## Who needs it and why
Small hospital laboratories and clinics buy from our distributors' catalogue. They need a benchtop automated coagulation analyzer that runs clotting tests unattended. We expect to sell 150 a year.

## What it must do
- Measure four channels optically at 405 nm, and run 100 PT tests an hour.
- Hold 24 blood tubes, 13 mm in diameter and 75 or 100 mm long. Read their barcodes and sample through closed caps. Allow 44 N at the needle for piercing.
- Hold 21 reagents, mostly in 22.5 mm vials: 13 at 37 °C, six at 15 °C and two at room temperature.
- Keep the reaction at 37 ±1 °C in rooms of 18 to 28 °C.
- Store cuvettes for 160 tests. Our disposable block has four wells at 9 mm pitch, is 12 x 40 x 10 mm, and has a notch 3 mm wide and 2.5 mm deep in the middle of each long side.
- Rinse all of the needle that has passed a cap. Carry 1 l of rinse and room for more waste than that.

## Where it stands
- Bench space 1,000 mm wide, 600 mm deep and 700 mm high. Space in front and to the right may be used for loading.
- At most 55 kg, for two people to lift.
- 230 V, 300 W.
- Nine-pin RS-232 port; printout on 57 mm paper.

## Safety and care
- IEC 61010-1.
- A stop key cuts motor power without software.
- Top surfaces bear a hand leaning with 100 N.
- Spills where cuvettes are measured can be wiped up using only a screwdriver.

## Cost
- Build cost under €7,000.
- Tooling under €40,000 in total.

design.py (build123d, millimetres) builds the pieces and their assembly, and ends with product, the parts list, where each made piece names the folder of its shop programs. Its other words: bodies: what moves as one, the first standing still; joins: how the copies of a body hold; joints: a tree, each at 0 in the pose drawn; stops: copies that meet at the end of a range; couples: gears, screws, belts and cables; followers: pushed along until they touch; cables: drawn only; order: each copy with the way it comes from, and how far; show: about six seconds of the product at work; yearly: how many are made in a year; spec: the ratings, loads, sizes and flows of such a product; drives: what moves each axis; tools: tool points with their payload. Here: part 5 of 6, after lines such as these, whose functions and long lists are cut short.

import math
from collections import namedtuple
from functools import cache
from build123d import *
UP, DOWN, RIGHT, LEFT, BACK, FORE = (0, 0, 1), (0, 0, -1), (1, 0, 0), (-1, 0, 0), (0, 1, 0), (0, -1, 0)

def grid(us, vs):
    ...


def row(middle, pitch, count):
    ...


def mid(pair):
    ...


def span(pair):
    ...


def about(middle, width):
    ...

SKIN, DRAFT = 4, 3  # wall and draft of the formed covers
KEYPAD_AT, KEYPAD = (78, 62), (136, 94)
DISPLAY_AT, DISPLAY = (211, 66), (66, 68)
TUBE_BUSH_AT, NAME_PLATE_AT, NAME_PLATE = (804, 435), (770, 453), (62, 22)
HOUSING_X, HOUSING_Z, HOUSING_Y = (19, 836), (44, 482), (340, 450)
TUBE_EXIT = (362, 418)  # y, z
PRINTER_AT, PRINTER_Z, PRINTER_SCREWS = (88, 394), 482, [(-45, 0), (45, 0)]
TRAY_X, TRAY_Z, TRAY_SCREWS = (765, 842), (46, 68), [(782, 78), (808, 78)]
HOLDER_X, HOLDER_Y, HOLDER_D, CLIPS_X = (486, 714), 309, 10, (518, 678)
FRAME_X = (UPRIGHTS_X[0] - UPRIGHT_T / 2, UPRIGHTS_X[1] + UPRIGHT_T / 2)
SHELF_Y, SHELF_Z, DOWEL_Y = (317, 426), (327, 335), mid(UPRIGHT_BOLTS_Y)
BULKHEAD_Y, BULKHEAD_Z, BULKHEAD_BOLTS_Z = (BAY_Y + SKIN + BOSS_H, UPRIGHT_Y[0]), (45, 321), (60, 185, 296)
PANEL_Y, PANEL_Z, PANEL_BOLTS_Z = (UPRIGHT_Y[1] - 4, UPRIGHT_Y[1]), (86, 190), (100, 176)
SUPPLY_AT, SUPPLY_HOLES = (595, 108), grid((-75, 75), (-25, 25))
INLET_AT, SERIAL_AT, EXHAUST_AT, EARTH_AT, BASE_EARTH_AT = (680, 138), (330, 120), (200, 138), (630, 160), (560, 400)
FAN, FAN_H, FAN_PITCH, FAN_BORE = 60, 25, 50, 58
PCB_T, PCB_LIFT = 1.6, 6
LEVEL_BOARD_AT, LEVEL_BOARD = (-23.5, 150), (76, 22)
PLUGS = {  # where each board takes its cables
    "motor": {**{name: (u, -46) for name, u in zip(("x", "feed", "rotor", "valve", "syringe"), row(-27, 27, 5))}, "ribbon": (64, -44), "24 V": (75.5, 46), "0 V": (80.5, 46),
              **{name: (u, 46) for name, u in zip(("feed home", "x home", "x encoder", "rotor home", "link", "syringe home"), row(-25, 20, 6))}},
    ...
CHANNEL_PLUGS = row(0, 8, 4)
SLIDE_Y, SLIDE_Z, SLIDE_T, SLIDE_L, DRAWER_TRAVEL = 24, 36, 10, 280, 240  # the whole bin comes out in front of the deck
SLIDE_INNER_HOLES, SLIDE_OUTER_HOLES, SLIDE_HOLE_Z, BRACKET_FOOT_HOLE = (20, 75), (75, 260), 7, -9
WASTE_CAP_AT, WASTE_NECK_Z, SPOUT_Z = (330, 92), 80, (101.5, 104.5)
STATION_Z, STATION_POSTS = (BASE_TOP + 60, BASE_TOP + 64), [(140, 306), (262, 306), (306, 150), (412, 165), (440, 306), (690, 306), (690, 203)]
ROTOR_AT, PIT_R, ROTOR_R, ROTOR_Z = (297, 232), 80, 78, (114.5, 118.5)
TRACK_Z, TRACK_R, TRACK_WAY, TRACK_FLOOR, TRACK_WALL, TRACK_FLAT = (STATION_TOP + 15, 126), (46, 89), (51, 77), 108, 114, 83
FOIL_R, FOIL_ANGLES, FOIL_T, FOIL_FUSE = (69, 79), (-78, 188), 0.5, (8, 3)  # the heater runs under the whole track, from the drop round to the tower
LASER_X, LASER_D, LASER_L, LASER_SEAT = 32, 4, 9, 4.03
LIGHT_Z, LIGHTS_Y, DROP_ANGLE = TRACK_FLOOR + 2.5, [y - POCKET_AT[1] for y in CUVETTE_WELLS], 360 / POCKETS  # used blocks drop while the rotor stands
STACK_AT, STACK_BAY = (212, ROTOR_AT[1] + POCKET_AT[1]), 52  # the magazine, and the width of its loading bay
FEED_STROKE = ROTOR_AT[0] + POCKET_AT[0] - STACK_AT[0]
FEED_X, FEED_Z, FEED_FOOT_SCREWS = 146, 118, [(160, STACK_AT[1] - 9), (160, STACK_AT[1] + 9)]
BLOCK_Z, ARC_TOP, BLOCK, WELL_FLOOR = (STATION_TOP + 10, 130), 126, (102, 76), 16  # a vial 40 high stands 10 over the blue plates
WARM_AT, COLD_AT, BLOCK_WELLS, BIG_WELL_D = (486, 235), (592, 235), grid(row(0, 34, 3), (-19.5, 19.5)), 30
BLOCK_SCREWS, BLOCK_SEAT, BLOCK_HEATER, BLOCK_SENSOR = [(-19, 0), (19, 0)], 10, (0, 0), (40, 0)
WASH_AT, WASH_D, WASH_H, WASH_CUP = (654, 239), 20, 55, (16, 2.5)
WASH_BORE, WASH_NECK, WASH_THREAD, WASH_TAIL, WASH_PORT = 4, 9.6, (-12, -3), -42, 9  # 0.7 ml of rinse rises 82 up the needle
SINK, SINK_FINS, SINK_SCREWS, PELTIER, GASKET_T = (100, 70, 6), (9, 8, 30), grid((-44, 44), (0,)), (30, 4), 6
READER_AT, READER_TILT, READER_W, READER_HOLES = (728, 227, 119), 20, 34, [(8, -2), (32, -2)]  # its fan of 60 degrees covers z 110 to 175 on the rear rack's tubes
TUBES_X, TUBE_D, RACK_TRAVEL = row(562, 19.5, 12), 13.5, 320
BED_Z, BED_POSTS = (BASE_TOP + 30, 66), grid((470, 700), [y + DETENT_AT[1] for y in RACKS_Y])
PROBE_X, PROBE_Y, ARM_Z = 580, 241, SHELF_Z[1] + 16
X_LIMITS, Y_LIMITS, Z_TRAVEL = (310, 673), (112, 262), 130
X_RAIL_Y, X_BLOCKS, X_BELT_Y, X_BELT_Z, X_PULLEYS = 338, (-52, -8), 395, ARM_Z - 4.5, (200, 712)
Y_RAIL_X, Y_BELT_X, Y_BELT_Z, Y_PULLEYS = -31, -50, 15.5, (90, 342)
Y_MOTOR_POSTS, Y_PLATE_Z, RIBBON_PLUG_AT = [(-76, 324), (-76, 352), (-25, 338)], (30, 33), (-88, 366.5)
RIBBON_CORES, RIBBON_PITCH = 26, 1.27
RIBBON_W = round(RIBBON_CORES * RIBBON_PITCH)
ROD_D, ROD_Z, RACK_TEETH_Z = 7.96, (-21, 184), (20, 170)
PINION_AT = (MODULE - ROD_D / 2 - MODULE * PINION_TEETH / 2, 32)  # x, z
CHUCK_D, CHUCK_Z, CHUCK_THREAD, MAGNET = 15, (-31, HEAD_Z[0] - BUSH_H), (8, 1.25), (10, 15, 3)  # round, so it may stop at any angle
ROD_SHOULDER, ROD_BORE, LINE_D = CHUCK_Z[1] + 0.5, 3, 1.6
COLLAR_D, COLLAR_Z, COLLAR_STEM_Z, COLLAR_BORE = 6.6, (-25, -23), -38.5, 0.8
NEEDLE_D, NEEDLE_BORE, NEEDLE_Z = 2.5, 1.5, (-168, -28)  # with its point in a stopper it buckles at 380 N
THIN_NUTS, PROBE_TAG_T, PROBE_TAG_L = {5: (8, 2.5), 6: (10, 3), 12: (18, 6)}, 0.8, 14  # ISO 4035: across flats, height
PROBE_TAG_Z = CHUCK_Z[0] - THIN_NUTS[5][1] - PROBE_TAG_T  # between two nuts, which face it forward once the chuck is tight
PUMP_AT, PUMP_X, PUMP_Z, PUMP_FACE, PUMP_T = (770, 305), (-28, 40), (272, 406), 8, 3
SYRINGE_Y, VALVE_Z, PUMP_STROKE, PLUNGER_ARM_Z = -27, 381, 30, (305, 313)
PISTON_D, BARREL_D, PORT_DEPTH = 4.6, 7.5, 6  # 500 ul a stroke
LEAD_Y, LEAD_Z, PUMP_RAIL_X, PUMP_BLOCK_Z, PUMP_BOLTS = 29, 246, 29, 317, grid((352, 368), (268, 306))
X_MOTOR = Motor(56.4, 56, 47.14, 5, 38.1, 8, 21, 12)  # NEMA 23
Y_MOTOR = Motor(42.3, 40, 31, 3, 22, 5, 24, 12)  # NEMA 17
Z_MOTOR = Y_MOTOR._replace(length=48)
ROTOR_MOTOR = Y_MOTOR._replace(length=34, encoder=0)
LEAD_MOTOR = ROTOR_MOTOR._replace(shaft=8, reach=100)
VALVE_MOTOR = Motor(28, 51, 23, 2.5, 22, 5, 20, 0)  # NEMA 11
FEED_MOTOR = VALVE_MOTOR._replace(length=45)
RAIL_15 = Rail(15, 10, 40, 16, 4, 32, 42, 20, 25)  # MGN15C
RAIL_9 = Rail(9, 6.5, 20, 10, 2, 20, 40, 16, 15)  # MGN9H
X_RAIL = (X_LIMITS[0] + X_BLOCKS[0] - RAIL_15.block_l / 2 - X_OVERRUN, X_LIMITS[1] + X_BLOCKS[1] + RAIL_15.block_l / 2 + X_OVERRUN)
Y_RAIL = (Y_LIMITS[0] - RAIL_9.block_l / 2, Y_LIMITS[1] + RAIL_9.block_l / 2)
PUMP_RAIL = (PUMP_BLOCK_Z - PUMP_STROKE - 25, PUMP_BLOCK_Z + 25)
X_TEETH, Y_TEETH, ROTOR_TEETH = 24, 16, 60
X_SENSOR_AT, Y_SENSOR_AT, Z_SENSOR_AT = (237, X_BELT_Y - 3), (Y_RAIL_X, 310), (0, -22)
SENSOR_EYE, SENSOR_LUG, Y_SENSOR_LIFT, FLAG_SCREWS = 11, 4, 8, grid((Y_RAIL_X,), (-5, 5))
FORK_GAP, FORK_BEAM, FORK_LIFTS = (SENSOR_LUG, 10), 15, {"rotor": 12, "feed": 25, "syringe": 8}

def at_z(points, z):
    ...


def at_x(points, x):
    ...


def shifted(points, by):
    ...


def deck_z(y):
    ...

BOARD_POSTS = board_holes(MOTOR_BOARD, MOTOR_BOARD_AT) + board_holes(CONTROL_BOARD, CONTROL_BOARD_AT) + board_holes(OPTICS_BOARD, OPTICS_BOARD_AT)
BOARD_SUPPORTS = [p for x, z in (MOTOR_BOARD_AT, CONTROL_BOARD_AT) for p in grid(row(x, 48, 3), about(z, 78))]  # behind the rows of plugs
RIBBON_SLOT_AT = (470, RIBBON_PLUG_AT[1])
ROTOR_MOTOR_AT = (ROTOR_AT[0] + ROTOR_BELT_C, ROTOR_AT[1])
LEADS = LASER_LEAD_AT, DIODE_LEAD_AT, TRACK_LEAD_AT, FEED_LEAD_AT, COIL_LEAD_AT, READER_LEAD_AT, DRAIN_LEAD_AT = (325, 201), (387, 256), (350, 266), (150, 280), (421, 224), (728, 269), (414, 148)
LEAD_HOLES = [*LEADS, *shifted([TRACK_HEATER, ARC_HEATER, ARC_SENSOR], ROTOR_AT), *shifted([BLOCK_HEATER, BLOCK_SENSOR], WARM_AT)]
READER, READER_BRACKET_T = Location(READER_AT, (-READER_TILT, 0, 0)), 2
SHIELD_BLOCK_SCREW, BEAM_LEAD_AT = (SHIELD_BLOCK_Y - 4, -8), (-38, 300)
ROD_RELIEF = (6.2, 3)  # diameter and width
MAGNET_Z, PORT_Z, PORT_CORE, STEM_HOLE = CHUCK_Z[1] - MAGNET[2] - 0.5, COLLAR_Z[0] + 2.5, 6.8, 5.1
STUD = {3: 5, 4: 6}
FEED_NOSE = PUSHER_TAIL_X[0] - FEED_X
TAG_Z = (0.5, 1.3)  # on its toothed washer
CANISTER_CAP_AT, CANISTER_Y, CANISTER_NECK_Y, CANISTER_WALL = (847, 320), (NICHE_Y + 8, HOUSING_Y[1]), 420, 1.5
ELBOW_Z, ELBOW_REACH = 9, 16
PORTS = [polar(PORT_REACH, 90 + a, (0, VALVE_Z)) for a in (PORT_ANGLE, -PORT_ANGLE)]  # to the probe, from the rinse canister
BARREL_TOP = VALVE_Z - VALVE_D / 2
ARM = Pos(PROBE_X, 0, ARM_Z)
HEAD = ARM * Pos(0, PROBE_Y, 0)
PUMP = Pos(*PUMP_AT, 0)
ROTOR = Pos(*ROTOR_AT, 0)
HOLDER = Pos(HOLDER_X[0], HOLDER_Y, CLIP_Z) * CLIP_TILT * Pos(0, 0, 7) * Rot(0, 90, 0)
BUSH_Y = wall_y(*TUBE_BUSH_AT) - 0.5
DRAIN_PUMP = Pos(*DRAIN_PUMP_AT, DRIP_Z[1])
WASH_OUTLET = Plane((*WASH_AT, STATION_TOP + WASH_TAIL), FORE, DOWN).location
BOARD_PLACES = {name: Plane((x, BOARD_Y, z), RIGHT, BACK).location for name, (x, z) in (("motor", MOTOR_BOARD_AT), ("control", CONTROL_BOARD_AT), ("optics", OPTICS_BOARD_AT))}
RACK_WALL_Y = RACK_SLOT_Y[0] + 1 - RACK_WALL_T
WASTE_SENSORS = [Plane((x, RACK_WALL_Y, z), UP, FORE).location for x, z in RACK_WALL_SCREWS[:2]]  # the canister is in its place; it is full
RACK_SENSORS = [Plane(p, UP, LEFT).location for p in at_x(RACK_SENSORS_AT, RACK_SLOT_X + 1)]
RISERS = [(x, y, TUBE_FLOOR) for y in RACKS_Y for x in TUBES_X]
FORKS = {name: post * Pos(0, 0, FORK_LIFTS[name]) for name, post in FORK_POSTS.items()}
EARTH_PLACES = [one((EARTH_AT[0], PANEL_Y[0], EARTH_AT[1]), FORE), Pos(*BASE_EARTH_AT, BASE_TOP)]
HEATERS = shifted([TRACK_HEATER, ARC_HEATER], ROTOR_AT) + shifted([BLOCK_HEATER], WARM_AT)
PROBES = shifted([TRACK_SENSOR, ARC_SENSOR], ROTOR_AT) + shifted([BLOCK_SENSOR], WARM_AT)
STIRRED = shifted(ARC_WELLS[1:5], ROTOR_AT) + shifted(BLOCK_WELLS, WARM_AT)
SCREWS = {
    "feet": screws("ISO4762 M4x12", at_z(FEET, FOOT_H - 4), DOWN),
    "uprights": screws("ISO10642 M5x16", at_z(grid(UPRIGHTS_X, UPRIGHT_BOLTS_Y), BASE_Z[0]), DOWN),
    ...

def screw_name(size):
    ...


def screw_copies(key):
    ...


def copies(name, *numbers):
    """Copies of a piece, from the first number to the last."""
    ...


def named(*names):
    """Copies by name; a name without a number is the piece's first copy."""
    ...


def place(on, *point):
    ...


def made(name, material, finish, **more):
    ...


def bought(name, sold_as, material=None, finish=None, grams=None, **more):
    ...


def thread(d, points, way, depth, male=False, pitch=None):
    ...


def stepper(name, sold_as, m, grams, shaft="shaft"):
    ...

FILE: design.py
def guideway(name, rail, length):
    sold_as = f"linear guideway {'MGN15C' if rail is RAIL_15 else 'MGN9H'}, rail {length:g} long"
    tapped = thread(3, at_z(grid(about(0, rail.along), about(0, rail.across)), rail.top), DOWN, rail.gap / 2 + 2)
    return bought(name, sold_as, "bearing steel", "ground steel") | bought(f"{name} block", sold_as, "bearing steel", "ground steel", threads=tapped)


def standoff(d, length, nylon=False):
    threads = thread(d, [(0, 0, 0)], DOWN, STUD[d], True) + thread(d, [(0, 0, length)], DOWN, min(length - 0.8, 3 * d))
    return bought(f"{'Nylon standoff' if nylon else 'Standoff'} M{d}x{length}", f"hexagon spacer with stud, M{d} x {length}", "PA6" if nylon else "brass", "white plastic" if nylon else "nickel", threads=threads)


def two_rings(name, sold_as):
    return bought(f"{name} outer", sold_as, "bearing steel", "ground steel") | bought(f"{name} inner", sold_as, "bearing steel", "ground steel")


def pulley(name, teeth, bore, hub_d, hub):
    return bought(name, f"timing pulley GT2, {teeth} teeth, 6 mm belt, bore {bore}", "aluminium 6061", "aluminium", threads=thread(3, [(bore / 2, 0, hub / 2)], RIGHT, (hub_d - bore) / 2))


WHITE, DARK, BLUE, BLACK, ZINC = "#e6e6e8 plastic", "#3b404a plastic", "#1246b4 plastic", "black plastic", "zinc steel"
WHITE_PAINT, DARK_PAINT, ANODISED, BLACK_ANODISED = "#e6e6e8 paint", "#3b404a paint", "anodised aluminium", "black anodised"
ALU, SHEET_ALU, POM, STEEL, SHEET_STEEL, STAINLESS, WETTED = "aluminium 6061-T6", "aluminium 5052-H32", "acetal (POM)", "mild steel S235", "steel DC01", "stainless steel 304", "stainless steel 316"
PUMP_MOTOR_NAME = "size 17 stepper with Tr8 x 2 lead screw and flanged nut, 120 N, 1.3 A, 24 V drive"
SLIDE_NAME, SYRINGE_NAME, VALVE_NAME = "three-section ball-bearing drawer slide 27 x 280, 240 travel, with hold-in detent", "glass syringe 500 ul, 30 mm stroke, 1/4-28", "three-port PTFE plug valve with end stops and fittings, 1/4-28"
PIECES = [
    *[made(name, "ABS", WHITE) for name in ("Deck", "Wall", "Left front", "Pillar front", "Wide front", "Front deck leg", "Rear deck leg", "Deck lug", "Wall boss", "Wall spacer", "Cuvette bin")],
    *[made(name, "ABS V0", DARK) for name in ("Tub", "Rear housing")],
    made("Printer hood", "PA12", DARK_PAINT), made("Reader cover", "PA12", WHITE_PAINT), made("Display band", "PA12", WHITE_PAINT), made("Accessory box", "PA12", WHITE), made("Belt clamp", "PA12", WHITE),
    *[made(name, "PA12", BLACK) for name in ("Canister tray", "Reagent housing")],
    *[made(name, "acrylic", BLUE) for name in ("Arc plate", "Reagent plate")],
    made("Amber ring", "acrylic", "#f5b060 plastic"), made("Probe shield", "acrylic", "clear"), made("Cold gasket", "foam", "black foam"),
    *[made(name, STEEL, ZINC) for name in ("Base plate", "Upright", "Station plate")],
    *[made(name, SHEET_STEEL, ZINC) for name in ("Slide bracket", "Feed bracket", "Pump frame")],
    made("Bulkhead", SHEET_STEEL, "black paint"), made("Left pan", SHEET_STEEL, WHITE_PAINT), made("Wide pan", SHEET_STEEL, WHITE_PAINT),
    *[made(name, ALU, BLACK_ANODISED) for name in ("Cross member", "Beam", "Nose plate", "Z motor plate", "Probe head", "Guard post", "Rotor", "Optics ring", "Tower base", "Pump face", "Pump carriage")],
    *[made(name, ALU, BLACK_ANODISED) for name in ("Arc block", "Warm block", "Cold block")],
    *[made(name, SHEET_ALU, BLACK_ANODISED) for name in ("Beam cover", "Y motor plate", "Bed end")],

    made("Tower", "aluminium 6063-T6", ANODISED), made("Tower cap", ALU, ANODISED), made("Guard frame", SHEET_ALU, ANODISED), made("Heat sink", "aluminium 6063-T6", "aluminium"),
    made("Connector panel", SHEET_ALU, "aluminium"), made("Rotor hub", ALU, "aluminium"), made("Shield block", ALU, ANODISED),
    *[made(name, POM, BLACK) for name in ("Rack bed", "Sample rack")], made("Pusher", POM, WHITE),
    made("Tube bush", "ABS", WHITE), made("Wash well", "PVC", BLACK, threads=thread(12, [(0, 0, WASH_THREAD[0])], UP, span(WASH_THREAD), True, 1.75) + thread(6, [(0, 0, WASH_TAIL)], UP, WASH_PORT)),
    made("Needle chuck", POM, BLACK, threads=thread(CHUCK_THREAD[0], [(0, 0, CHUCK_Z[1])], DOWN, CHUCK_Z[1] - PORT_Z, pitch=CHUCK_THREAD[1])),
    made("Z rod", "stainless steel 303", "ground steel", threads=thread(CHUCK_THREAD[0], [(0, 0, ROD_Z[0])], UP, ROD_SHOULDER - ROD_RELIEF[1] - ROD_Z[0], True, CHUCK_THREAD[1])),
    *[made(name, "stainless steel 303", "stainless steel") for name in ("Rotor shaft", "Square shaft")],
    *[made(name, STAINLESS, "stainless steel") for name in ("Tube holder", "Stripper", "Chute", "Y flag")],
    made("Needle", WETTED, "stainless steel"), made("Needle collar", WETTED, "stainless steel", threads=thread(5, [(0, 0, COLLAR_STEM_Z)], UP, NEEDLE_Z[1] - COLLAR_STEM_Z, True)),
    made("Guide bush", "phosphor bronze", "nickel"), made("Pinion", "brass C360", "brass"),
    *[made(name, "FR4", "green") for name in ("Motor board", "Control board", "Optics board", "Level board")],
    *[made(name, SHEET_STEEL, ZINC) for name in ("Deck bar", "Reader bracket")], made("Rack wall", SHEET_ALU, BLACK_ANODISED), made("Stop block", ALU, BLACK_ANODISED), made("Fan shroud", "PA12", WHITE), made("Name plate", "acrylic", "white plastic"),
    made("Needle point", WETTED, "ground steel"), made("Rotor flag", STAINLESS, "stainless steel"), made("Slot screen", SHEET_ALU, BLACK_ANODISED),
    made("Screen bar", "ABS V0", DARK), made("Canister stop", "ABS", WHITE), made("Drip tray", "PA12", WHITE_PAINT),
    stepper("X motor", "size 23 stepper with encoder, 56 x 56, 1.1 N m, 4.2 A, 1.2 mH, 24 V drive", X_MOTOR, 740),
    stepper("Y motor", "size 17 stepper with encoder, 42 x 40, 0.45 N m, 2 A, 2.6 mH, 24 V drive", Y_MOTOR, 300),
    stepper("Z motor", "size 17 stepper with encoder, 42 x 48, 0.59 N m, 2 A, 3 mH, 24 V drive", Z_MOTOR, 380),
    stepper("Rotor motor", "size 17 stepper, 42 x 34, 0.26 N m, 1.3 A, 24 V drive", ROTOR_MOTOR, 220),
    stepper("Valve motor", "size 11 stepper, 28 x 51, 0.12 N m, 0.67 A, 24 V drive", VALVE_MOTOR, 190),
    stepper("Pump motor", PUMP_MOTOR_NAME, LEAD_MOTOR, 214, None),
    bought("Pump lead screw", PUMP_MOTOR_NAME, STAINLESS, "rolled steel", 35), bought("Pump lead nut", PUMP_MOTOR_NAME, "brass", "brass", 14),
    stepper("Feed actuator", FEED_NAME := "captive linear stepper actuator, size 11, 25 mm stroke, 30 N, 0.67 A", FEED_MOTOR, 170, None),
    bought("Feed actuator rod", FEED_NAME, "stainless steel 303", "ground steel", 6, threads=thread(3, [(0, 0, FEED_NOSE)], DOWN, 8)),
    guideway("X rail", RAIL_15, span(X_RAIL)), guideway("Y rail", RAIL_9, span(Y_RAIL)), guideway("Pump rail", RAIL_9, span(PUMP_RAIL)),
    pulley("X pulley", X_TEETH, 8, 16, 7), pulley("Small pulley", Y_TEETH, 5, 13, 6), pulley("Rotor pulley", ROTOR_TEETH, 8, 20, 7),
    *[bought(f"{axis} idler{part}", f"GT2 idler on ball bearings, {teeth} teeth, bore {bore}", "aluminium 6061", "aluminium") for axis, teeth, bore in (("X", X_TEETH, 5), ("Y", Y_TEETH, 3)) for part in ("", " sleeve")],
    *[bought(name, f"timing belt GT2, 6 wide, {length:g} long", "rubber", "black rubber", flexible=True) for name, length in (("X belt", 2 * span(X_PULLEYS) + 2 * X_TEETH), ("Y belt", 2 * span(Y_PULLEYS) + 2 * Y_TEETH), ("Rotor belt", 200))],
    two_rings("Rotor bearing", "BEARING 608"), two_rings("Nose bearing", "BEARING 684"), two_rings("Pinion bearing", "flanged ball bearing MF148ZZ, 8 x 14 x 4"),
    bought("Coupling", "beam coupling 14 x 20, bores 5 and 4", "aluminium", "aluminium", threads=thread(3, [(2.5, 0, -6), (2, 0, 6)], RIGHT, 4.5)),
    bought("Rotor shim", "distance ring 8 x 12 x 2", "steel", "ground steel"), bought("Motor spacer", "round spacer 3.2 x 6 x 20", "aluminium", "aluminium"),
    *[bought(f"{axis} buffer", f"{sold_as} with M4 stud", "rubber", "black rubber", 3, threads=thread(4, [(0, 0, 0)], DOWN, 6, True)) for axis, sold_as in (("X", "polyurethane buffer 12 x 10, 90 Shore A,"), ("Y", "rubber buffer 10 x 8"))],
    bought("Ball plunger", DETENT_NAME := "spring plunger with ball, M5 x 12, 8 to 14 N", STAINLESS, "stainless steel", threads=thread(5, [(0, 0, -0.5)], DOWN, 11.5, True)), bought("Plunger ball", DETENT_NAME, "stainless steel 420", "ground steel"),
    bought("Tube riser", "round spacer 6.4 x 13 x 25", "PA6", BLACK),
    bought("Foot", "rubber foot 20 x 10 with steel washer", "rubber", "black rubber", 4),
    bought("Outer slide", SLIDE_NAME, "steel", ZINC, threads=thread(3, at_x(grid(SLIDE_OUTER_HOLES, (-SLIDE_HOLE_Z, SLIDE_HOLE_Z)), 0), RIGHT, 1.5)),
    bought("Inner slide", SLIDE_NAME, "steel", ZINC, 100, threads=thread(3, at_x(grid(SLIDE_INNER_HOLES, (0,)), SLIDE_T), LEFT, 2.5)),
    bought("Home sensor", "reflective photo sensor 5 V with mounting lug", "PC", BLACK, 2), bought("Fork sensor", "slotted photo sensor 5 V, gap 6, with mounting lug", "PC", BLACK, 2),
    bought("Hall sensor", "unipolar Hall switch 5 V with mounting lug", "PC", BLACK, 2), bought("Ring magnet", "neodymium ring magnet 15 x 10 x 3", "NdFeB", "nickel", 2),
    bought("Rack magnet", "neodymium disc magnet 6 x 3", "NdFeB", "nickel", 0.6),
    bought("Waste level sensor", "capacitive level sensor 5 V for plastic walls, with mounting lug", "PC", BLACK, 5),
    bought("Fan", "axial fan 60 x 60 x 25, 24 V 2 W, 38 m3/h", "PBT", BLACK, 60),
    bought("Power supply", "enclosed power supply 24 V 350 W, 14.6 A, 215 x 115 x 30", "aluminium", "aluminium", 760, threads=thread(4, at_z(SUPPLY_HOLES, 0), UP, 5)),
    bought("Mains inlet", "mains entry module C14 with two-pole switch and 4 A fuse, 230 V", "PA6", BLACK, 28),
    bought("Inlet boot", "insulating boot for a mains entry module", "rubber", "black rubber"), bought("Grommet", "split cable grommet 10 for a 12 hole", "rubber", "black rubber"),
    bought("Board support", "self-adhesive board support, 6 high", "PA6", "white plastic"),
    bought("Serial socket", "D-sub socket, 9 poles, RS-232", "steel", "nickel", 8), bought("Earth tag", "ring terminal M4", "copper", "tin"),
    bought("Jack post", "D-sub jack post, 4-40 UNC inside, M3 x 9 stud", "brass", "nickel", threads=thread(3, [(0, 0, 0)], DOWN, 9, True)), bought("Probe tag", "ring terminal M5 with insulation grip", "copper", "tin"),
    bought("Ribbon plug", "flat cable connector, 26 poles, screwed", "PBT", BLACK, 6), bought("Ribbon clip", "self-adhesive flat cable clamp", "PA6", BLACK),
    bought("Ferrule", "flangeless ferrule for 1.6 tube, 60 degree cone, ETFE", "PTFE", WHITE),
    bought("Printer", "panel thermal printer 5 V, 57 mm paper", "ABS", WHITE, 220),
    bought("Keypad", "membrane keypad, 18 keys and a stop key with its own contact, self-adhesive", "PET", BLUE, 20), bought("Display", "graphic LCD module 128 x 128, 5 V, with adhesive frame", "glass", "#141c30 plastic", 60),
    bought("Barcode reader", "fixed barcode scanner 5 V, 60 degree fan", "zinc", "black paint", 110, threads=thread(3, at_x(READER_HOLES, -READER_W / 2), RIGHT, 6)),
    bought("Drain pump", "peristaltic pump 24 V 5 W", "PA6", BLACK, 150),
    bought("Rinse canister", RINSE_NAME := "HDPE canister 1 l with screw cap", "HDPE", "#cfccd4 plastic", 130), bought("Rinse cap", RINSE_NAME, "PP", BLACK, 8),
    bought("Waste canister", WASTE_NAME := "flat HDPE canister 1.4 l to its neck, with open cap", "HDPE", WHITE, 170), bought("Waste cap", WASTE_NAME, "PP", BLACK, 8),
    bought("Holder clip", "self-adhesive pipe clip 10", "PA6", "#cdd0e0 plastic"),
    bought("Hose fitting", "barbed elbow hose fitting M6", "PP", WHITE, threads=thread(6, [(0, 0, 0)], DOWN, 8, True)),
    bought("Heater", "cartridge heater 6 x 20, 24 V 40 W, with thermal fuse", "stainless steel", "stainless steel", 6),
    bought("Foil heater", "self-adhesive polyimide foil heater, arc 158 x 138, 24 V 40 W, with thermal fuse", "polyimide", "#b8741a plastic", 5),
    bought("Temperature probe", "NTC screw-in probe M3", "brass", "brass", threads=thread(3, [(0, 0, 0)], DOWN, 4, True)),
    bought("Peltier cooler", "thermoelectric module 30 x 30, 24 V 36 W", "ceramic", "white", 14), bought("Stirrer coil", "two-phase inductive stirrer, four poles, four leads, 22 x 21, 0.25 A", "copper", BLACK, 30),
    bought("Laser", "laser diode module 405 nm, 1 mW with power control, 4 x 10 with collar, 5 V", "brass", "brass"), bought("Photodiode", "photodiode in a 4 mm can", "steel", "nickel"),
    bought("Cuvette block", "disposable cuvette block, 4 wells", "PS", "clear", prop=True),
    bought("Valve", VALVE_NAME, "PTFE", WHITE, threads=thread(6.35, [(0, SYRINGE_Y, BARREL_TOP)], UP, PORT_DEPTH, pitch=0.907)), bought("Valve plug", VALVE_NAME, "PTFE", WHITE),
    bought("Syringe cap", SYRINGE_NAME, "stainless steel", "stainless steel", threads=thread(6.35, [(0, 0, -0.5)], UP, PORT_DEPTH + 0.5, True, 0.907)),
    bought("Syringe barrel", SYRINGE_NAME, "glass", "clear"), bought("Syringe plunger", SYRINGE_NAME, "stainless steel", "stainless steel", threads=thread(2.5, [(0, 0, 0)], UP, 5.5)),
    *[standoff(*size) for size in ((4, 60), (4, 30), (4, 35), (3, 15, True), (3, 10, True), (3, 20), (3, 5), (3, 8), (3, 12), (3, 25), (3, 40))],
    bought("Board standoff", "STANDOFF M3x8"), bought("Clinch nut", "CLINCH M3"), bought("Dowel", "ISO2338 4x12"),
    *[bought(f"Nut M{d}", f"ISO4032 M{d}") for d in (3, 4)], *[bought(f"Lock nut M{d}", f"ISO10511 M{d}") for d in (3, 5)], *[bought(f"Thin nut M{d}", f"ISO4035 M{d}", finish="stainless steel") for d in THIN_NUTS],
    bought("Lock washer", "spring lock washer M2.5, DIN 127 B, 2.6 x 5.1 x 0.6", "stainless steel", "stainless steel"), bought("Toothed washer", "toothed lock washer M4, DIN 6797 A, 4.3 x 8 x 0.5", "steel", ZINC),
    *[bought(screw_name(s.size), s.size, finish="stainless steel") for s in SCREWS.values()],
]

BODIES = {
    "frame": ["Base plate"],
    "beam": ["Beam", copies("X rail block", 1, 2), "Belt clamp", "Y rail", copies("Y buffer", 1, 2), "Y motor plate", "Y motor", "Y idler sleeve", "Y belt", "Ribbon plug", "Z motor plate", "Z motor", "Nose plate", "Nose bearing outer", "Beam cover", "Clinch nut", "Probe shield", "Shield block", "Level board", "Home sensor-2", copies("Standoff M3x20", 1, 3), copies("Standoff M3x5", 1, 2), "Standoff M3x8", "Standoff M3x40", "Lock nut M3"],
    "head": ["Probe head", "Y rail block", "Belt clamp-2", copies("Guide bush", 1, 2), copies("Pinion bearing outer", 1, 2), "Stripper", "Y flag", "Hall sensor", "Lock nut M3-2"],
    "probe": ["Z rod", "Needle chuck", "Needle", "Needle point", "Needle collar", "Ferrule", "Ring magnet", "Probe tag", copies("Thin nut M5", 1, 2)],
    "x motor": ["X motor shaft", "X pulley"],
    "x idler": ["X idler"],
    "y motor": ["Y motor shaft", "Small pulley-2"],
    "y idler": ["Y idler"],
    "z motor": ["Z motor shaft", "Coupling", "Square shaft", "Nose bearing inner"],
    "pinion": ["Pinion", copies("Pinion bearing inner", 1, 2)],
    "rotor": [copies("Rotor", 1, 2), "Rotor shaft", copies("Dowel", 9, 12), "Rotor flag", "Rotor shim", "Rotor pulley", copies("Rotor bearing inner", 1, 2), copies("Cuvette block", 2, 4)],
    "rotor motor": ["Rotor motor shaft", "Small pulley"],
    "pusher": ["Pusher", "Dowel-13", "Feed actuator rod", "Cuvette block"],
    "plunger": ["Pump carriage", "Dowel-14", "Pump rail block", "Pump lead nut", "Syringe plunger", "Lock washer"],
    "lead screw": ["Pump lead screw"],
    "valve plug": ["Valve motor shaft", "Valve plug"],
    "left drawer": ["Left pan", "Left front", "Pillar front", "Cuvette bin", copies("Inner slide", 1, 2)],
    "wide drawer": ["Wide pan", "Wide front", "Waste canister", "Waste cap", "Canister stop", "Accessory box", copies("Inner slide", 3, 4)],
    "front rack": ["Sample rack", "Rack magnet", copies("Tube riser", 1, 12)],
    "rear rack": ["Sample rack-2", "Rack magnet-2", copies("Tube riser", 13, 24)],
    "front detent": ["Plunger ball"],
    "rear detent": ["Plunger ball-2"],
}
MEMBERS = {body: named(*members) + [c for key, s in SCREWS.items() if s.body == body for c in screw_copies(key)] for body, members in BODIES.items()}
DRAWERS_OPEN = {name: [0, -DRAWER_TRAVEL, 0] for name in MEMBERS["left drawer"] + MEMBERS["wide drawer"]}


def joint(name, kind, on, moves, at, axis, limits=None, **more):
    return {"name": name, "type": kind, "on": on, "moves": moves, "at": list(at), "axis": list(axis), **({"range": list(limits)} if limits else {}), **more}


def stop(name, at, *between):
    return {"joint": name, "at": at, "between": named(*between)}


def couple(follows, drive, between, **more):
    return {"follows": follows, "drive": drive, "between": named(*between), **more}


def drive(name, by, rated, peak, speed):
    return {"joint": name, "by": named(*by), "rated": rated, "peak": peak, "speed": speed}


def joins(kind, host, *guests):
    return [[guest, *named(host), kind] for guest in named(*guests)]


X_RANGE, Y_RANGE = [x - PROBE_X for x in X_LIMITS], [y - PROBE_Y for y in Y_LIMITS]
PINION_PLACE = place(HEAD, PINION_AT[0], 0, PINION_AT[1])


# Steps of assembly
def put(*names, way=UP, travel=150, **more):
    return {"put": [f"@{n[1:-2]}" if n[0] == "@" else n for n in named(*names)], "from": list(way), "travel": travel, **more}


def screw(*keys):
    """Drives these sets of screws, each along its axis."""
    return [put(screw_copies(k), way=[round(v, 3) for v in Plane(SCREWS[k].places[0]).z_dir], travel=30 if "4026" in SCREWS[k].size else float(SCREWS[k].size.split("x")[1]) + 2) for k in keys]


def rail_screws(key, free, blocks, aside):
    """The screws that lie free go in first; for the others the blocks are pushed aside."""
    step = screw(key)[0]
    return [{**step, "put": step["put"][:free]}, {**step, "put": step["put"][free:], "aside": {name: list(aside) for name in named(blocks)}}]


def group(name, *steps):
    return {"group": name, "steps": flat(*steps)}


def flat(*steps):
    return [s for step in steps for s in (step if isinstance(step, list) else [step])]


def belt(name):
    return {"put": named(name), "in_place": "threaded"}


def drawer(k, name, pan, fronts, contents, fixed=()):
    slides = [step for n, way in ((2 * k, LEFT), (2 * k + 1, RIGHT)) for step in (put(f"Outer slide-{n + 1}", f"Inner slide-{n + 1}", way=way, travel=20), *screw(f"inner slide {n}"), put(f"Slide bracket-{n + 1}", way=way, travel=20), *screw(f"outer slide {n}"))]
    return [group(name, put(pan), slides, *[[put(piece, way=FORE, travel=20), *screw(key)] for piece, key in fronts], *fixed), put(f"@{name}"), *screw(f"slide feet {k}"), put(*contents)]


def sensor(k, way=UP):
    return [put(f"Home sensor-{k}", way=way, travel=20), *screw(f"sensor {k}")]


def fork(k, name, post, post_way, way):
    return [put(post, way=post_way, travel=20), put(f"Fork sensor-{k}", way=way, travel=20), *screw(f"{name} fork")]


ORDER = flat(
    put("Base plate"), put(copies("Upright", 1, 2)), screw("uprights"), put(copies("Dowel", 5, 6)),
    drawer(0, "left drawer", "Left pan", [("Left front", "left front"), ("Pillar front", "pillar")], ["Cuvette bin"]),
    drawer(1, "wide drawer", "Wide pan", [("Wide front", "wide front")], ["Waste canister", "Waste cap"], [put("Canister stop", way=BACK, travel=20), put("Accessory box"), screw("accessory box")]),
    put(copies("Standoff M4x60", 1, len(STATION_POSTS))), put(copies("Standoff M4x30", 1, 4)),
    put("Toothed washer-2"), put("Earth tag-2"), screw("earth 2"), put("Fan"), screw("cooler fan"), put("Fan shroud"), put("Drip tray"), put("Drain pump"), screw("drain pump"),
    # The plungers are set against the racks, which slide out again for the bed's screws.
    group("bed", put("Rack bed"), *[[group(f"rack {k}", put(f"Sample rack-{k}"), put(f"Rack magnet-{k}", way=LEFT)), put(f"@rack {k}", way=RIGHT, travel=RACK_TRAVEL + 20)] for k in (1, 2)],
          put("Ball plunger", "Plunger ball", way=DOWN), put("Ball plunger-2", "Plunger ball-2", way=DOWN), put(copies("Hall sensor", 2, 3), way=LEFT), screw("rack sensors"),
          put("Rack wall", way=FORE), screw("rack wall"), sensor(3, FORE), put("Waste level sensor", way=FORE), screw("level sensor")),
    put("@bed"), {**screw("rack bed")[0], "aside": {name: [RACK_TRAVEL, 0, 0] for name in copies("Sample rack", 1, 2) + copies("Rack magnet", 1, 2)}}, put("Bed end", way=RIGHT), screw("bed end"),
    group("spindle", put("Rotor hub"), put("Rotor bearing outer", "Rotor bearing inner", way=DOWN), put("Rotor bearing outer-2", "Rotor bearing inner-2")),
    group("station", put("Station plate"), put(copies("Grommet", 1, len(LEAD_HOLES))), put("@spindle"), screw("hub"), group("shaft", put("Rotor shaft"), put(copies("Dowel", 9, 12))), put("@shaft"), put("Rotor shim", way=DOWN), put("Rotor pulley", way=DOWN), screw("rotor pulley"),
          group("rotor drive", put("Rotor motor", "Rotor motor shaft"), put("Small pulley"), screw("rotor motor pulley")),
          belt("Rotor belt"), put(copies("Motor spacer", 1, 4), way=DOWN), put("@rotor drive", way=DOWN), screw("rotor motor"), put("Rotor flag", way=DOWN), screw("rotor flag"), fork(1, "rotor", "Standoff M3x12", DOWN, BACK),
          group("reader", put("Reader bracket"), put("Barcode reader", way=RIGHT), screw("reader")), put("@reader"), screw("reader bracket"), put("Wash well"), put("Thin nut M12", way=DOWN), put("Hose fitting-2", way=DOWN)),
    put("@station"), screw("station"),
    put(copies("Standoff M4x35", 1, 3)), put(copies("Nylon standoff M3x15", 1, 4)), put(copies("Nylon standoff M3x10", 1, 5)), fork(2, "feed", "Standoff M3x25", UP, UP),
    group("optics", put("Optics ring"), put(copies("Laser", 1, 4), way=LEFT, travel=20), put(copies("Photodiode", 1, 4), way=RIGHT), put("Foil heater", "Temperature probe", way=DOWN), put("Chute", way=DOWN), screw("chute")),
    put("@optics"), screw("ring"), put("Rotor"), put("Rotor-2"), screw("rotor"), put(copies("Cuvette block", 2, 4)),
    put("Tower base"), screw("tower base"), put(copies("Dowel", 1, 2)),
    group("feeder", put("Feed bracket"), put("Feed actuator", "Feed actuator rod", way=LEFT), screw("feed motor"), group("slide", put("Pusher"), put("Dowel-13", way=BACK)), put("@slide", way=RIGHT), screw("pusher")),
    put("@feeder", way=LEFT), {**screw("feed bracket")[0], "aside": {name: [FEED_STROKE, 0, 0] for name in named("Pusher", "Dowel-13", "Feed actuator rod", screw_copies("pusher"))}}, put("Cuvette block"),
    group("arc", put("Arc block"), put("Heater", "Temperature probe-2", copies("Stirrer coil", 1, 4), way=DOWN)), put("@arc"), screw("arc block"),
    group("warm", put("Warm block"), put("Heater-2", "Temperature probe-3", copies("Stirrer coil", 5, 10), way=DOWN)), put("@warm"), screw("warm block"),
    put("Heat sink"), screw("heat sink"), put("Peltier cooler"), put("Cold gasket"), put("Cold block"), screw("cold block"), put("Temperature probe-4"),
    put("Reagent housing"), screw("reagent housing"), put("Reagent plate"), put("Reader cover"), screw("reader cover"),
    group("electronics", put("Bulkhead"), put(copies("Board standoff", 1, len(BOARD_POSTS)), way=FORE), put("Power supply", copies("Board support", 1, len(BOARD_SUPPORTS)), way=BACK), screw("supply"), put("Motor board", "Control board", "Optics board", way=BACK), screw("boards")),
    put("@electronics"), screw("bulkhead"),
    group("x axis", put("Cross member"), put(copies("Dowel", 7, 8)), put("X rail", copies("X rail block", 1, 2)), rail_screws("x rail", 6, copies("X rail block", 1, 2), (-150, 0, 0)), put("X motor", "X motor shaft", way=DOWN), screw("x motor"), put("X pulley"), screw("x pulley"),
          put("X idler", "X idler sleeve"), screw("x idler"), put("Lock nut M5", way=DOWN), put("Belt clamp"), belt("X belt"), sensor(1), put("Ribbon clip"),
          put("Guard post", "Stop block"), screw("guard post", "stop block"), put("X buffer", way=RIGHT, travel=20), put("X buffer-2", way=LEFT, travel=20)),
    put("@x axis"), screw("cross member"),
    group("beam", put("Beam"), put("Z motor plate"), screw("z motor plate"), put("Z motor", "Z motor shaft", way=BACK), screw("z motor"),
          put("Y rail", "Y rail block"), rail_screws("y rail", 5, "Y rail block", (0, -100, 0)), put(copies("Y buffer", 1, 2)), put("Y idler", "Y idler sleeve"), screw("y idler"), put("Lock nut M3", way=DOWN), put("Standoff M3x8"), sensor(2), put(copies("Standoff M3x20", 1, 3), "Standoff M3x40")),
    put("@beam"), screw("x blocks", "x clamp"), put("Coupling", way=FORE, travel=30), screw("coupling rear"),
    group("y drive", put("Y motor plate"), put("Y motor", "Y motor shaft"), screw("y motor"), put("Small pulley-2", way=DOWN), screw("y pulley"), put("Ribbon plug"), screw("ribbon plug")),
    put("Belt clamp-2"), belt("Y belt"), put("@y drive"), screw("y motor plate"),
    group("pump", put("Pump frame"), put("Pump rail", "Pump rail block", way=BACK), rail_screws("pump rail", 2, "Pump rail block", (0, 0, -35)),
          group("carriage", put("Pump carriage"), put("Dowel-14", way=LEFT)), put("@carriage", way=BACK), screw("pump block"), fork(3, "syringe", "Standoff M3x8-2", BACK, UP),
          put("Pump motor", "Pump lead screw", way=DOWN), screw("lead motor"), put("Pump lead nut"), screw("lead nut"),
          put("Valve motor", "Valve motor shaft", way=BACK), screw("valve motor"), put("Pump face", way=FORE), screw("pump face"),
          group("syringe", put("Valve", "Valve plug"), put("Syringe cap", "Syringe barrel", "Syringe plunger", way=DOWN)), put("@syringe", way=FORE), put("Lock washer", way=DOWN), screw("valve", "plunger")),
    put("@pump", way=RIGHT), screw("pump"),
    group("deck frame", put("Deck bar"), put(copies("Front deck leg", 2, 3), way=FORE), screw("deck bar"), put("Hose fitting"), put("Thin nut M6", way=DOWN)), put("@deck frame"),
    put("Front deck leg", copies("Rear deck leg", 1, 2)), screw("deck legs"), put("Tub", way=DOWN), put(copies("Foot", 1, 4), way=DOWN), screw("feet"),
    group("wall", put("Wall"), put(copies("Wall boss", 1, 4), copies("Wall spacer", 1, 2), way=BACK), put(copies("Wall spacer", 3, 4), "Tube bush", "Name plate", way=FORE), put(copies("Holder clip", 1, 2)), put("Tube holder", way=LEFT, travel=250)),
    put("@wall", way=FORE, travel=420), screw("wall"),
    group("tower", put("Tower"), put(copies("Dowel", 3, 4)), put("Tower cap")), put("@tower", travel=420), screw("tower"),
    group("head", put("Probe head"), put("Guide bush"), put("Guide bush-2", way=DOWN), put("Z rod", way=DOWN, travel=240), put("Pinion", way=FORE),
          put("Pinion bearing outer", "Pinion bearing inner", way=FORE), put("Pinion bearing outer-2", "Pinion bearing inner-2", way=BACK), put("Y flag"), screw("y flag"),
          group("tip", put("Needle"), put("Needle point", way=DOWN), put("Needle collar")),
          group("needle", put("Needle chuck"), put("Ring magnet"), put("@tip", travel=170), put("Thin nut M5", way=DOWN), put("Probe tag", way=DOWN), put("Thin nut M5-2", way=DOWN), put("Ferrule")), put("@needle", way=DOWN),
          group("stripper", put("Stripper"), put("Hall sensor", way=FORE), screw("hall sensor"), put("Lock nut M3-2", way=BACK)), put("@stripper", way=DOWN, travel=200), screw("stripper")),
    put("@head", travel=220), screw("y block", "y clamp"), put("Square shaft", way=FORE, travel=290), screw("coupling front"),
    group("nose", put("Nose plate"), put("Nose bearing outer", "Nose bearing inner", way=BACK)), put("@nose", way=FORE), screw("nose"),
    group("cover", put("Beam cover"), put("Clinch nut", way=LEFT, travel=10)), put("@cover", way=FORE, travel=260), screw("cover", "cover side"),
    put(copies("Standoff M3x5", 1, 2), way=DOWN, travel=20), put("Level board", way=DOWN, travel=20), screw("level board"), put("Shield block", way=DOWN, travel=20), screw("shield block"),
    put("Probe shield", way=FORE, travel=240), screw("shield front", "shield right", "shield left"),
    put("Guard frame", way=FORE, travel=290), screw("guard right", "guard left"),
    group("deck", put("Deck"), put(copies("Deck lug", 1, 3), "Display", way=DOWN), put("Display band", "Keypad", "Amber ring", "Arc plate")),
    {"put": ["@deck"], "path": [[0, -145, 0], [0, 0, 70], [0, -300, 0]], "aside": DRAWERS_OPEN}, {**screw("deck")[0], "aside": DRAWERS_OPEN},
    group("panel", put("Connector panel"), put("Mains inlet", "Serial socket", way=BACK), screw("inlet"), put(copies("Jack post", 1, 2), way=BACK), put(copies("Nut M3", 1, 2), way=FORE), put("Fan-2", "Toothed washer", "Inlet boot", way=FORE), put("Earth tag", way=FORE), screw("exhaust fan", "earth 1")),
    put("@panel", way=BACK), screw("panel"),
    group("housing", put("Rear housing"), {"put": ["Printer hood-1"], "path": [[0, 0, 150]]}, screw("hood"), put("Canister tray", way=BACK), screw("tray"), put(copies("Nut M4", 1, 4), way=FORE), put("Printer"), screw("printer"),
          put("Screen bar", way=FORE), put("Slot screen", way=FORE), screw("screen")),
    put("@housing", way=BACK), screw("housing"),
    {"put": named("Rinse canister", "Rinse cap"), "path": [[0, 0, 19], [0, 150, 0]]},
    put(copies("Tube riser", 1, len(RISERS)), travel=57),
)


# ---- Cables and hoses
def spot(point):
    """A body and a point. A plain point is on the frame."""
    return (point[0], Vector(point[1])) if isinstance(tuple(point)[0], str) else ("frame", Vector(point))


def hose(d, finish, *stations):
    """Runs freely through stations of a point and a direction."""
    return {"d": d, "finish": finish, "through": [[spot(p)[0], [round(v, 2) for v in spot(p)[1]], [round(v, 3) for v in Vector(way).normalized()]] for p, way in stations]}


def legs(d, *corners):
    """The stations of a cable that is laid straight from corner to corner."""
    spots = [spot(c) for c in corners]
    spots = [s for s, last in zip(spots, [None, *spots]) if not last or (s[1] - last[1]).length > 0.01]
    runs = [b[1] - a[1] for a, b in zip(spots, spots[1:])]
    stations = [(spots[0], runs[0])]
    for k, (body, p) in enumerate(spots[1:-1]):
        before, after = runs[k], runs[k + 1]
        room = min(4 * d, before.length * (0.48 if k else 0.9), after.length * (0.48 if k < len(runs) - 2 else 0.9))
        stations += [((body, p - before.normalized() * room), before), ((body, p + after.normalized() * room), after)]
    return [*stations, (spots[-1], runs[-1])]


def wire(d, *corners, finish="dark grey plastic"):
    return hose(d, finish, *legs(d, *corners))


def cores(count, d, *corners):
    """Insulated cores, side by side."""
    points = [Vector(c) for c in corners]
    ends = {0: (points[1] - points[0]).normalized(), len(points) - 1: (points[-1] - points[-2]).normalized()}
    shifts = [Vector(1, 1, 1) * s for s in row(0, 0.75 * d, count)]
    return [wire(d, *[p + s - (ends[k] * s.dot(ends[k]) if k in ends else Vector()) for k, p in enumerate(points)], finish=f"{colour} plastic") for s, colour in zip(shifts, ("red", "black", "yellow", "white"))]


def on_beam(*points):
    return [("beam", place(ARM, *p)) for p in points]


def plug(board, name, y=0):
    """A plug of a board on the bulkhead, and the corner behind it where its cable turns."""
    x, face, z = place(BOARD_PLACES[board], *PLUGS[board][name], PCB_T)
    return [(x, face, z), (x, y or face + 24, z)]


def under(board, name, z, x, y=0):
    """From a plug down, under the bulkhead at the height z, and along it to x."""
    start, (x0, y0, z0) = plug(board, name, y)
    return [start, (x0, y0, z0), (x0, y0, z), (x0, LANE_Y, z), (x, LANE_Y, z)]


def rising(point, z, end):
    """Up through the station plate."""
    return [(*point, z), (*point, end)]


def to_pump(name, y, z):
    """From the motor board through the window in the right upright."""
    start, (x0, y0, z0) = plug("motor", name, y)
    return [start, (x0, y0, z0), (x0, y0, z), (FRAME_X[1] + 11, y, z)]


def from_optics(name, shift, y, x):
    """One channel's leads, from the optics board down, along to x, and forward under the bulkhead."""
    (x0, face, z0), _ = plug("optics", name)
    y, z = y - shift / 2, 36 + shift / 2
    return [(x0, face, z0 - shift), (x0, y, z0 - shift), (x0, y, z), (x, y, z), (x, LANE_Y - 20, z)]


def terminal(k):
    """The supply's terminals: L, N, earth, three for 0 V and three for 24 V."""
    x, z = SUPPLY_AT[0] - 99, row(SUPPLY_AT[1], -9.5, 9)[k]
    return [(x, BULKHEAD_Y[1] + 12.5, z), (x, BULKHEAD_Y[1] + 50, z)]


def tag(k, out):
    """The tail of an earth tag, and the corner over it."""
    return [place(EARTH_PLACES[k], -out, 0, z) for z in (TAG_Z[1], 24)]


def coil_link(a, b):
    """Joins both phases of two stirrers, beside the post between them."""
    along = (Vector(b) - Vector(a)).normalized()
    return wire(2.4, *[Vector(p) + along * way * 8 + along.cross(Vector(DOWN)) * 7.5 + Vector(0, 0, COIL_Z) for p, way in ((a, 1), (b, -1))])


def ribbon_core(shift):
    """One core of the flat cable; each motor lead has two. The cable is folded once, behind its header."""
    (x0, face, z0), _ = plug("motor", "ribbon")
    d, x, y = RIBBON_PITCH, RIBBON_SLOT_AT[0] + 3, RIBBON_PLUG_AT[1] + shift
    low, high = SHELF_Z[1] + 0.75, ARM_Z + Y_PLATE_Z[1] + 10
    fixed = legs(d, (x0 + shift, face, z0), (x0 + shift, y, z0), (x, y, z0 + 2), (x, y, low), (RIBBON_LOOP_X, y, low))
    return hose(d, "#d9a5ae plastic", *fixed, ((RIBBON_LOOP_X - (high - low) / 2, y, (low + high) / 2), UP), ((RIBBON_LOOP_X, y, high), RIGHT), (on_beam((RIBBON_PLUG_AT[0] - 5, y, high - ARM_Z))[0], RIGHT))


def level_loop(d, x, *end):
    """Hangs under the beam from the middle of the Y travel. The probe's lead is over 200 long, and spans 175 at the ends of Y and Z."""
    y = LEVEL_BOARD_AT[1] - PLUGS["level"]["probe"][0]
    start, *loop = on_beam((x, y, -5 - PCB_T), (x, y - 20, -21), (x, y - 46, -40), (x, y - 24, -60), (x, y + 16, -28))
    return hose(d, "black rubber", (start, DOWN), *zip(loop, ((0, -1, -0.2), DOWN, BACK, (0, 1, 1))), *end)


def to_waste(name, x, end):
    """From the control board, forward under the station plate, and along the rack wall to a sensor."""
    return wire(2.2, *under("control", name, 40, x, 372), (x, RACK_WALL_Y - 2, 40), (x, RACK_WALL_Y - 2, end[2]), end)


def to_rack(name, x, sensor):
    """From the control board, forward under the station plate, and up into a rack's sensor."""
    end = place(sensor, -4, 0, 2)
    return cores(3, 1, *under("control", name, 43, x, 366), (x, end[1] + 16, 43), (*end[:2], 43), end)


WASH_OUT, DRAIN_LANE_Y = place(WASH_OUTLET, ELBOW_REACH, 0, ELBOW_Z), mid([y for _, y in BED_POSTS[:2]])
DRAIN_IN, DRAIN_OUT, SPOUT = place(DRAIN_PUMP, 19, -35, 12), place(DRAIN_PUMP, 19, -35, 32), (WASTE_CAP_AT[0] + ELBOW_REACH, WASTE_CAP_AT[1], SPOUT_Z[1] + ELBOW_Z)
PLUG_ENDS = about(RIBBON_PLUG_AT[1], RIBBON_W + 8)
LANE_Y, COIL_Z, RIBBON_LOOP_X, PALE, EARTH = 320, BLOCK_Z[0] - 4, 358, "#dfe3ec plastic", "#7fae2e plastic"
HOLDER_ENDS = [place(HOLDER, 0, 0, z) for z in (span(HOLDER_X), 0)]
PORT_PLACES = [place(PUMP, x, SYRINGE_Y, z) for x, z in PORTS]
ROD_TOP, INLET_Y = ("probe", place(HEAD, 0, 0, ROD_Z[1])), PANEL_Y[1] - 24
COLD_PROBE = shifted([BLOCK_SENSOR], COLD_AT)[0]

# Rails: mains 230 V, 1.5 A: inlet with switch and fuse > supply; earth: inlet > screw on the connector panel > screw on the base plate > supply.
#        24 V, 14.6 A: supply > motor board (7 A; fuse 10 A, then the stop relay and its precharge resistor) and control board (7.5 A; a fuse for each output: 3 A for heaters and cooler, 0.5 A for the rest).
#        5 V, 3 A: converter on the control board > optics board, printer, reader, display, waste and rack sensors. 5 V, 1 A: converter on the motor board > encoders, home sensors, level board.
# Motor board, one TMC5160 module (3 A rms, outside MOSFETs) for each motor; each makes its own steps and ramps, halves its current at rest and reports a stall:
#        X 2 A, rotor 1.3 A, syringe 1.3 A, feed and valve 0.67 A, by their own four-core cables; X encoder and these axes' home sensors by their own;
#        Y 1.5 A and Z 2 A, their encoders, the Y home sensor, the Z Hall sensor and the level board by the ribbon. No axis has a brake.
# Stop key: a contact of its own > keypad cable > link > clears two latches on the motor board, which drop two relays in the drivers' 24 V and take away their enable.
#        No processor lies in that path; an open link stops too. The stop relay closes onto 10 ohms, 2.4 A at most; the second bridges them once the processor reads the rail as charged.
# Control board, one switch each: three heaters, cooler, two fans, drain pump; a two-phase driver for the stirrers; one input each: four temperature probes, waste level, waste canister, two racks.
#        The drain pump's switch is held off unless the canister is in its place and under 1.2 l. A rack that leaves its place loses its barcodes; the front one is read while the rear one is out.
# Optics board; 1 mW gives 3.2 V of the amplifiers' 5.
CABLES = [
    hose(3.4, "black rubber", (PORT_PLACES[0], (-1, 0, 2)), ((745, 281, 445), (-1, 0, 12)), ((738, 290, 495), (-3, 5, 10)), (HOLDER_ENDS[0], LEFT), (HOLDER_ENDS[1], LEFT), ((448, 290, 521), (-7, -6, 6)), ((427, 270, 556), (0, -2, 10)), ((474, 268, 596), RIGHT), (("head", (549, 258, 578)), (10, -3, -5)), (ROD_TOP, DOWN)),
    wire(LINE_D, ROD_TOP, ("probe", place(HEAD, 0, 0, COLLAR_Z[1])), finish=PALE),
    hose(3, PALE, (PORT_PLACES[1], (1, 0, 2)), ((797, 279, 428), (6, 3, 8)), ((TUBE_BUSH_AT[0], BUSH_Y - 3, TUBE_BUSH_AT[1]), BACK), ((TUBE_BUSH_AT[0], BUSH_Y + 12, TUBE_BUSH_AT[1]), BACK), ((HOUSING_X[1] - 8, *TUBE_EXIT), RIGHT), ((HOUSING_X[1] + 2, *TUBE_EXIT), RIGHT), ((860, 365, 382), DOWN), ((CANISTER_CAP_AT[0], CANISTER_NECK_Y - 17, CANISTER_CAP_AT[1]), BACK), ((CANISTER_CAP_AT[0], CANISTER_NECK_Y + 1, CANISTER_CAP_AT[1]), BACK), ((830, 436, 296), (-1, 0, -2)), ((mid(TRAY_X), 430, 220), DOWN), ((mid(TRAY_X), 430, TRAY_Z[0] + 8), DOWN)),
    wire(5, WASH_OUT, (WASH_AT[0], DRAIN_LANE_Y, WASH_OUT[2]), (416, DRAIN_LANE_Y, WASH_OUT[2]), (398, *DRAIN_IN[1:]), DRAIN_IN, finish=PALE),
    wire(4, DRAIN_OUT, (398, *DRAIN_OUT[1:]), *rising(DRAIN_LEAD_AT, DRAIN_OUT[2] - 4, 100), (420, 128, SPOUT[2]), (420, *SPOUT[1:]), SPOUT, finish=PALE),

    to_waste("canister", 421, place(WASTE_SENSORS[0], SENSOR_EYE, 4, 2)),
    to_waste("waste level", 424, place(WASTE_SENSORS[1], 21, 10, 2)),
    *to_rack("front rack", 433, RACK_SENSORS[0]),
    *to_rack("rear rack", 430, RACK_SENSORS[1]),
    *[wire(2.6, (INLET_AT[0] + u, INLET_Y, z), (INLET_AT[0] + u, terminal(k)[1][1], z), *terminal(k)[::-1], finish=colour) for k, u, z, colour in ((0, 4, 126, "brown plastic"), (1, -4, 121, "blue plastic"))],
    wire(2.6, (INLET_AT[0], INLET_Y, 150), (INLET_AT[0], 398, 150), (EARTH_AT[0] - 10, 398, EARTH_AT[1]), tag(0, 10)[0], finish=EARTH),
    wire(2.6, *tag(0, 7), *tag(1, 7)[::-1], finish=EARTH),
    wire(2.6, *tag(1, 10), (terminal(2)[0][0], BASE_EARTH_AT[1], terminal(2)[0][2]), terminal(2)[0], finish=EARTH),
    *[wire(2.6, *terminal(k), (terminal(k)[0][0] - 24 - 4 * n, 380, terminal(k)[0][2]), (terminal(k)[0][0] - 24 - 4 * n, 380, plug(board, pole)[0][2]), *plug(board, pole, 380)[::-1], finish=colour)
      for n, (k, board, pole, colour) in enumerate(((3, "motor", "0 V", "black plastic"), (6, "motor", "24 V", "red plastic"), (4, "control", "0 V", "black plastic"), (7, "control", "24 V", "red plastic")))],
    wire(3.5, *plug("control", "link"), *plug("motor", "link")[::-1]),
    wire(4, *plug("motor", "x"), (242, 361.6, 275.5), (242, 340, 275.5), (X_PULLEYS[0], 340, 275.5), (X_PULLEYS[0], X_BELT_Y - X_MOTOR.side / 2 - 4, 275.5)),
    wire(3, *plug("motor", "x encoder", X_BELT_Y), (X_PULLEYS[0], X_BELT_Y, 209), (X_PULLEYS[0], X_BELT_Y, SHELF_Z[0] - X_MOTOR.length - X_MOTOR.encoder)),
    wire(2.2, *plug("motor", "x home", 432), (X_SENSOR_AT[0] + 10, 432, 209), (X_SENSOR_AT[0] + 10, 432, SHELF_Z[1] + 2), (X_SENSOR_AT[0] + 10, X_SENSOR_AT[1] + 4, SHELF_Z[1] + 2)),
    *map(ribbon_core, row(0, RIBBON_PITCH, RIBBON_CORES)),
    wire(3, *on_beam((-88, 366, 46), (-88, 366, 68.5), (-88, 392, 68.5), (Y_BELT_X, 392, 68.5), (Y_BELT_X, 367, 68.5))),
    wire(2.5, *on_beam((-88, 356, 46), (-88, 356, 79), (Y_BELT_X - 14, 347, 79))),
    wire(3, *on_beam((-86, PLUG_ENDS[1], 40), (-86, 416.5, 40), (-86, 416.5, -6), (PINION_AT[0], 416.5, -6), (PINION_AT[0], 416.5, 7))),
    wire(2.5, *on_beam((-90, PLUG_ENDS[1], 43), (-90, 427, 43), (-50, 427, PINION_AT[1]), (PINION_AT[0] - 15, 427, PINION_AT[1]))),
    wire(1.8, *on_beam((-86, PLUG_ENDS[0], 40), (-86, 333, 40), (-86, 333, 22), (-66, 333, 11.2), (-52, 327, 11.2), (-39, 327, 11.2), (Y_SENSOR_AT[0], 327, 20), (Y_SENSOR_AT[0], Y_SENSOR_AT[1] + 4, 20))),
    wire(1.8, *on_beam((-90, PLUG_ENDS[0], 43), (-90, 330, 43), (-90, 330, 22), (-67, 330, 11.2), (-50, 314, 11.2), (BEAM_LEAD_AT[0], 314, 11.2), (BEAM_LEAD_AT[0], 308, 15), (*BEAM_LEAD_AT, 17), (*BEAM_LEAD_AT, -21), (-29, 270, -21), (-29, 135, -21), (-21, LEVEL_BOARD_AT[1] - PLUGS["level"]["link"][0], -5 - PCB_T))),
    level_loop(2.4, -18, *[(("probe", place(HEAD, *p)), way) for p, way in (((-6, -37, -12), (1, 2, 0)), ((0, -26, -23), DOWN), ((0, -PROBE_TAG_L, PROBE_TAG_Z + PROBE_TAG_T / 2), BACK))]),
    *[level_loop(0.9, s - 21, *[(("head", place(HEAD, x + s, y, z)), way) for (x, y, z), way in (((-12, -14, -5), (1, 4, 1)), ((-8, 2, -1), (1, 3, 0)), ((-4, 10, 0), (2, 1, 0)), ((0, 11, Z_SENSOR_AT[1] + 16), DOWN))]) for s in row(0, 1, 3)],
    wire(3.5, *under("motor", "rotor", 40, 384, 396), (384, 190, 40), (ROTOR_MOTOR_AT[0], 190, 30.5), (ROTOR_MOTOR_AT[0], ROTOR_AT[1] - ROTOR_MOTOR.side / 2 - 4, 30.5)),
    wire(3.5, *under("motor", "feed", 40, 105.5, 396), (105.5, 290, 40), (105.5, 290, 86), (105.5, STACK_AT[1], 86), (105.5, STACK_AT[1], FEED_Z - FEED_MOTOR.side / 2 - 4)),
    wire(2.2, *under("motor", "feed home", 36, 152, 386), *rising(FEED_LEAD_AT, 36, 98), *[place(FORKS["feed"], 6.5, -out, 6) for out in (14, 4)]),
    wire(2.2, *under("motor", "rotor home", 36, 311, 386), (311, 280, 36), *[place(FORKS["rotor"], 6.5, -out, 6) for out in (14, 4)]),
    wire(3.5, *to_pump("syringe", 380, 196), (746, 296, 196), (PUMP_AT[0], 296, 216.5), (PUMP_AT[0], PUMP_AT[1] + LEAD_Y - LEAD_MOTOR.side / 2 - 4, 216.5)),
    wire(3.5, *to_pump("valve", 388, 206), (746, 388, 346), (746, 354.5, 346), (PUMP_AT[0], 354.5, 346), (PUMP_AT[0], 354.5, VALVE_Z - VALVE_MOTOR.side / 2 - 4)),
    wire(2.2, *to_pump("syringe home", 396, 186), (746, 396, 330), *[place(FORKS["syringe"], 6.5, 0, FORK_GAP[1] + out) for out in (23, 3)]),
    *cores(2, 1.6, *under("control", "ring heater", 24, HEATERS[0][0])[:3], *rising(HEATERS[0], 24, TRACK_Z[0] - FOIL_FUSE[1])),
    *cores(2, 1, *under("control", "ring probe", 27, TRACK_LEAD_AT[0]), *rising(TRACK_LEAD_AT, 27, 90), *rising(PROBES[0], 90, TRACK_Z[0] - 3.5)),
    *cores(2, 1.6, *under("control", "arc heater", 24, HEATERS[1][0]), *rising(HEATERS[1], 24, BLOCK_Z[0])),
    *cores(2, 1, *under("control", "arc probe", 27, 393), (393, 240, 27), *rising(PROBES[1], 27, BLOCK_Z[0] - 3.5)),
    *cores(2, 1.6, *under("control", "warm heater", 30, HEATERS[2][0]), (HEATERS[2][0], 290, 66), *rising(HEATERS[2], 66, BLOCK_Z[0])),
    *cores(2, 1, *under("control", "warm probe", 33, PROBES[2][0]), *rising(PROBES[2], 33, BLOCK_Z[0] - 3.5)),
    wire(2.4, *under("control", "stirrers", 36, 427), (427, 240, 60), *rising(COIL_LEAD_AT, 60, COIL_Z), (STIRRED[0][0] + 11, STIRRED[0][1], COIL_Z)),
    wire(2.4, (STIRRED[0][0] + 10, STIRRED[0][1] - 4, COIL_Z), (STIRRED[4][0] - 11, STIRRED[4][1], COIL_Z)),
    *[coil_link(STIRRED[a], STIRRED[b]) for a, b in ((0, 1), (1, 2), (2, 3), (4, 5), (6, 4), (8, 6), (5, 7), (7, 9))],
    *cores(2, 1.6, *under("control", "cooler", 39, 612), (612, LANE_Y, 92), (612, 284, 92), (604, 276, 92), (604, COLD_AT[1] + PELTIER[0] / 2, 92)),
    *cores(2, 1, *under("control", "cold probe", 42, 637), (637, LANE_Y, 88), (637, 274.8, 88), (641, 274.8, 132), (641, COLD_AT[1], 132), (COLD_PROBE[0] + 3, COLD_AT[1], 132)),
    *cores(2, 1.2, *under("control", "cooler fan", 24, COLD_AT[0]), (COLD_AT[0], COLD_AT[1] + FAN / 2, 24)),
    *cores(2, 1.4, *under("control", "drain pump", 42, 416), (416, 188, 42), *[place(DRAIN_PUMP, x, 22, 22) for x in (40, 15)]),
    *cores(4, 1.2, *under("control", "reader", 41, READER_LEAD_AT[0], 370), (READER_LEAD_AT[0], LANE_Y, 64), *rising(READER_LEAD_AT, 64, 96), place(READER, 0, 40, -2)),
    wire(4, *plug("control", "optics", 390.5), (plug("control", "optics")[0][0], 390.5, plug("optics", "link")[0][2]), *plug("optics", "link", 390.5)[::-1]),
    *[core for s, y in zip(CHANNEL_PLUGS, LIGHTS_Y) for core in cores(2, 1.2, *from_optics("lasers", s, 366, LASER_LEAD_AT[0] + s / 6), *rising((LASER_LEAD_AT[0] + s / 6, LASER_LEAD_AT[1]), 36 + s / 2, 94), *[place(ROTOR, LASER_X - back, y, z) for back, z in ((7, 98), (7, LIGHT_Z), (1, LIGHT_Z))])],
    *[core for s, y in zip(CHANNEL_PLUGS, LIGHTS_Y) for core in cores(2, 1.2, *from_optics("photodiodes", s, 354, DIODE_LEAD_AT[0] + 3), *rising((DIODE_LEAD_AT[0] - 1, DIODE_LEAD_AT[1] + s / 6), 36 + s / 2, 89), *[place(ROTOR, TRACK_FLAT + out, y, z) for out, z in ((4.5, 89), (4.5, LIGHT_Z), (0, LIGHT_Z))])],
    wire(3.5, *under("control", "keypad", 31, 84, 378), (84, 290, 31), (84, 290, 112), (KEYPAD_AT[0], KEYPAD_AT[1] + 36, 112), (KEYPAD_AT[0], KEYPAD_AT[1] + 36, deck_z(KEYPAD_AT[1] + 36))),
    wire(3.5, *under("control", "display", 26, 92, 378), (92, 290, 26), (92, 290, 106), (92, 110, 106), (*DISPLAY_AT, 106), (*DISPLAY_AT, deck_z(DISPLAY_AT[1]) - SKIN - 5)),
    wire(3.5, *plug("control", "printer", 434), (160, 434, 190), (160, 434, 400), (*PRINTER_AT, 400), (*PRINTER_AT, PRINTER_Z - 40)),
    *cores(3, 1.4, *plug("control", "serial", 405), (SERIAL_AT[0], 405, SERIAL_AT[1]), (SERIAL_AT[0], PANEL_Y[1] - 10, SERIAL_AT[1])),
    *cores(2, 1.2, *plug("control", "exhaust fan", 405), (EXHAUST_AT[0] + 45, 430, EXHAUST_AT[1]), (EXHAUST_AT[0] + FAN / 2, 430, EXHAUST_AT[1])),
]
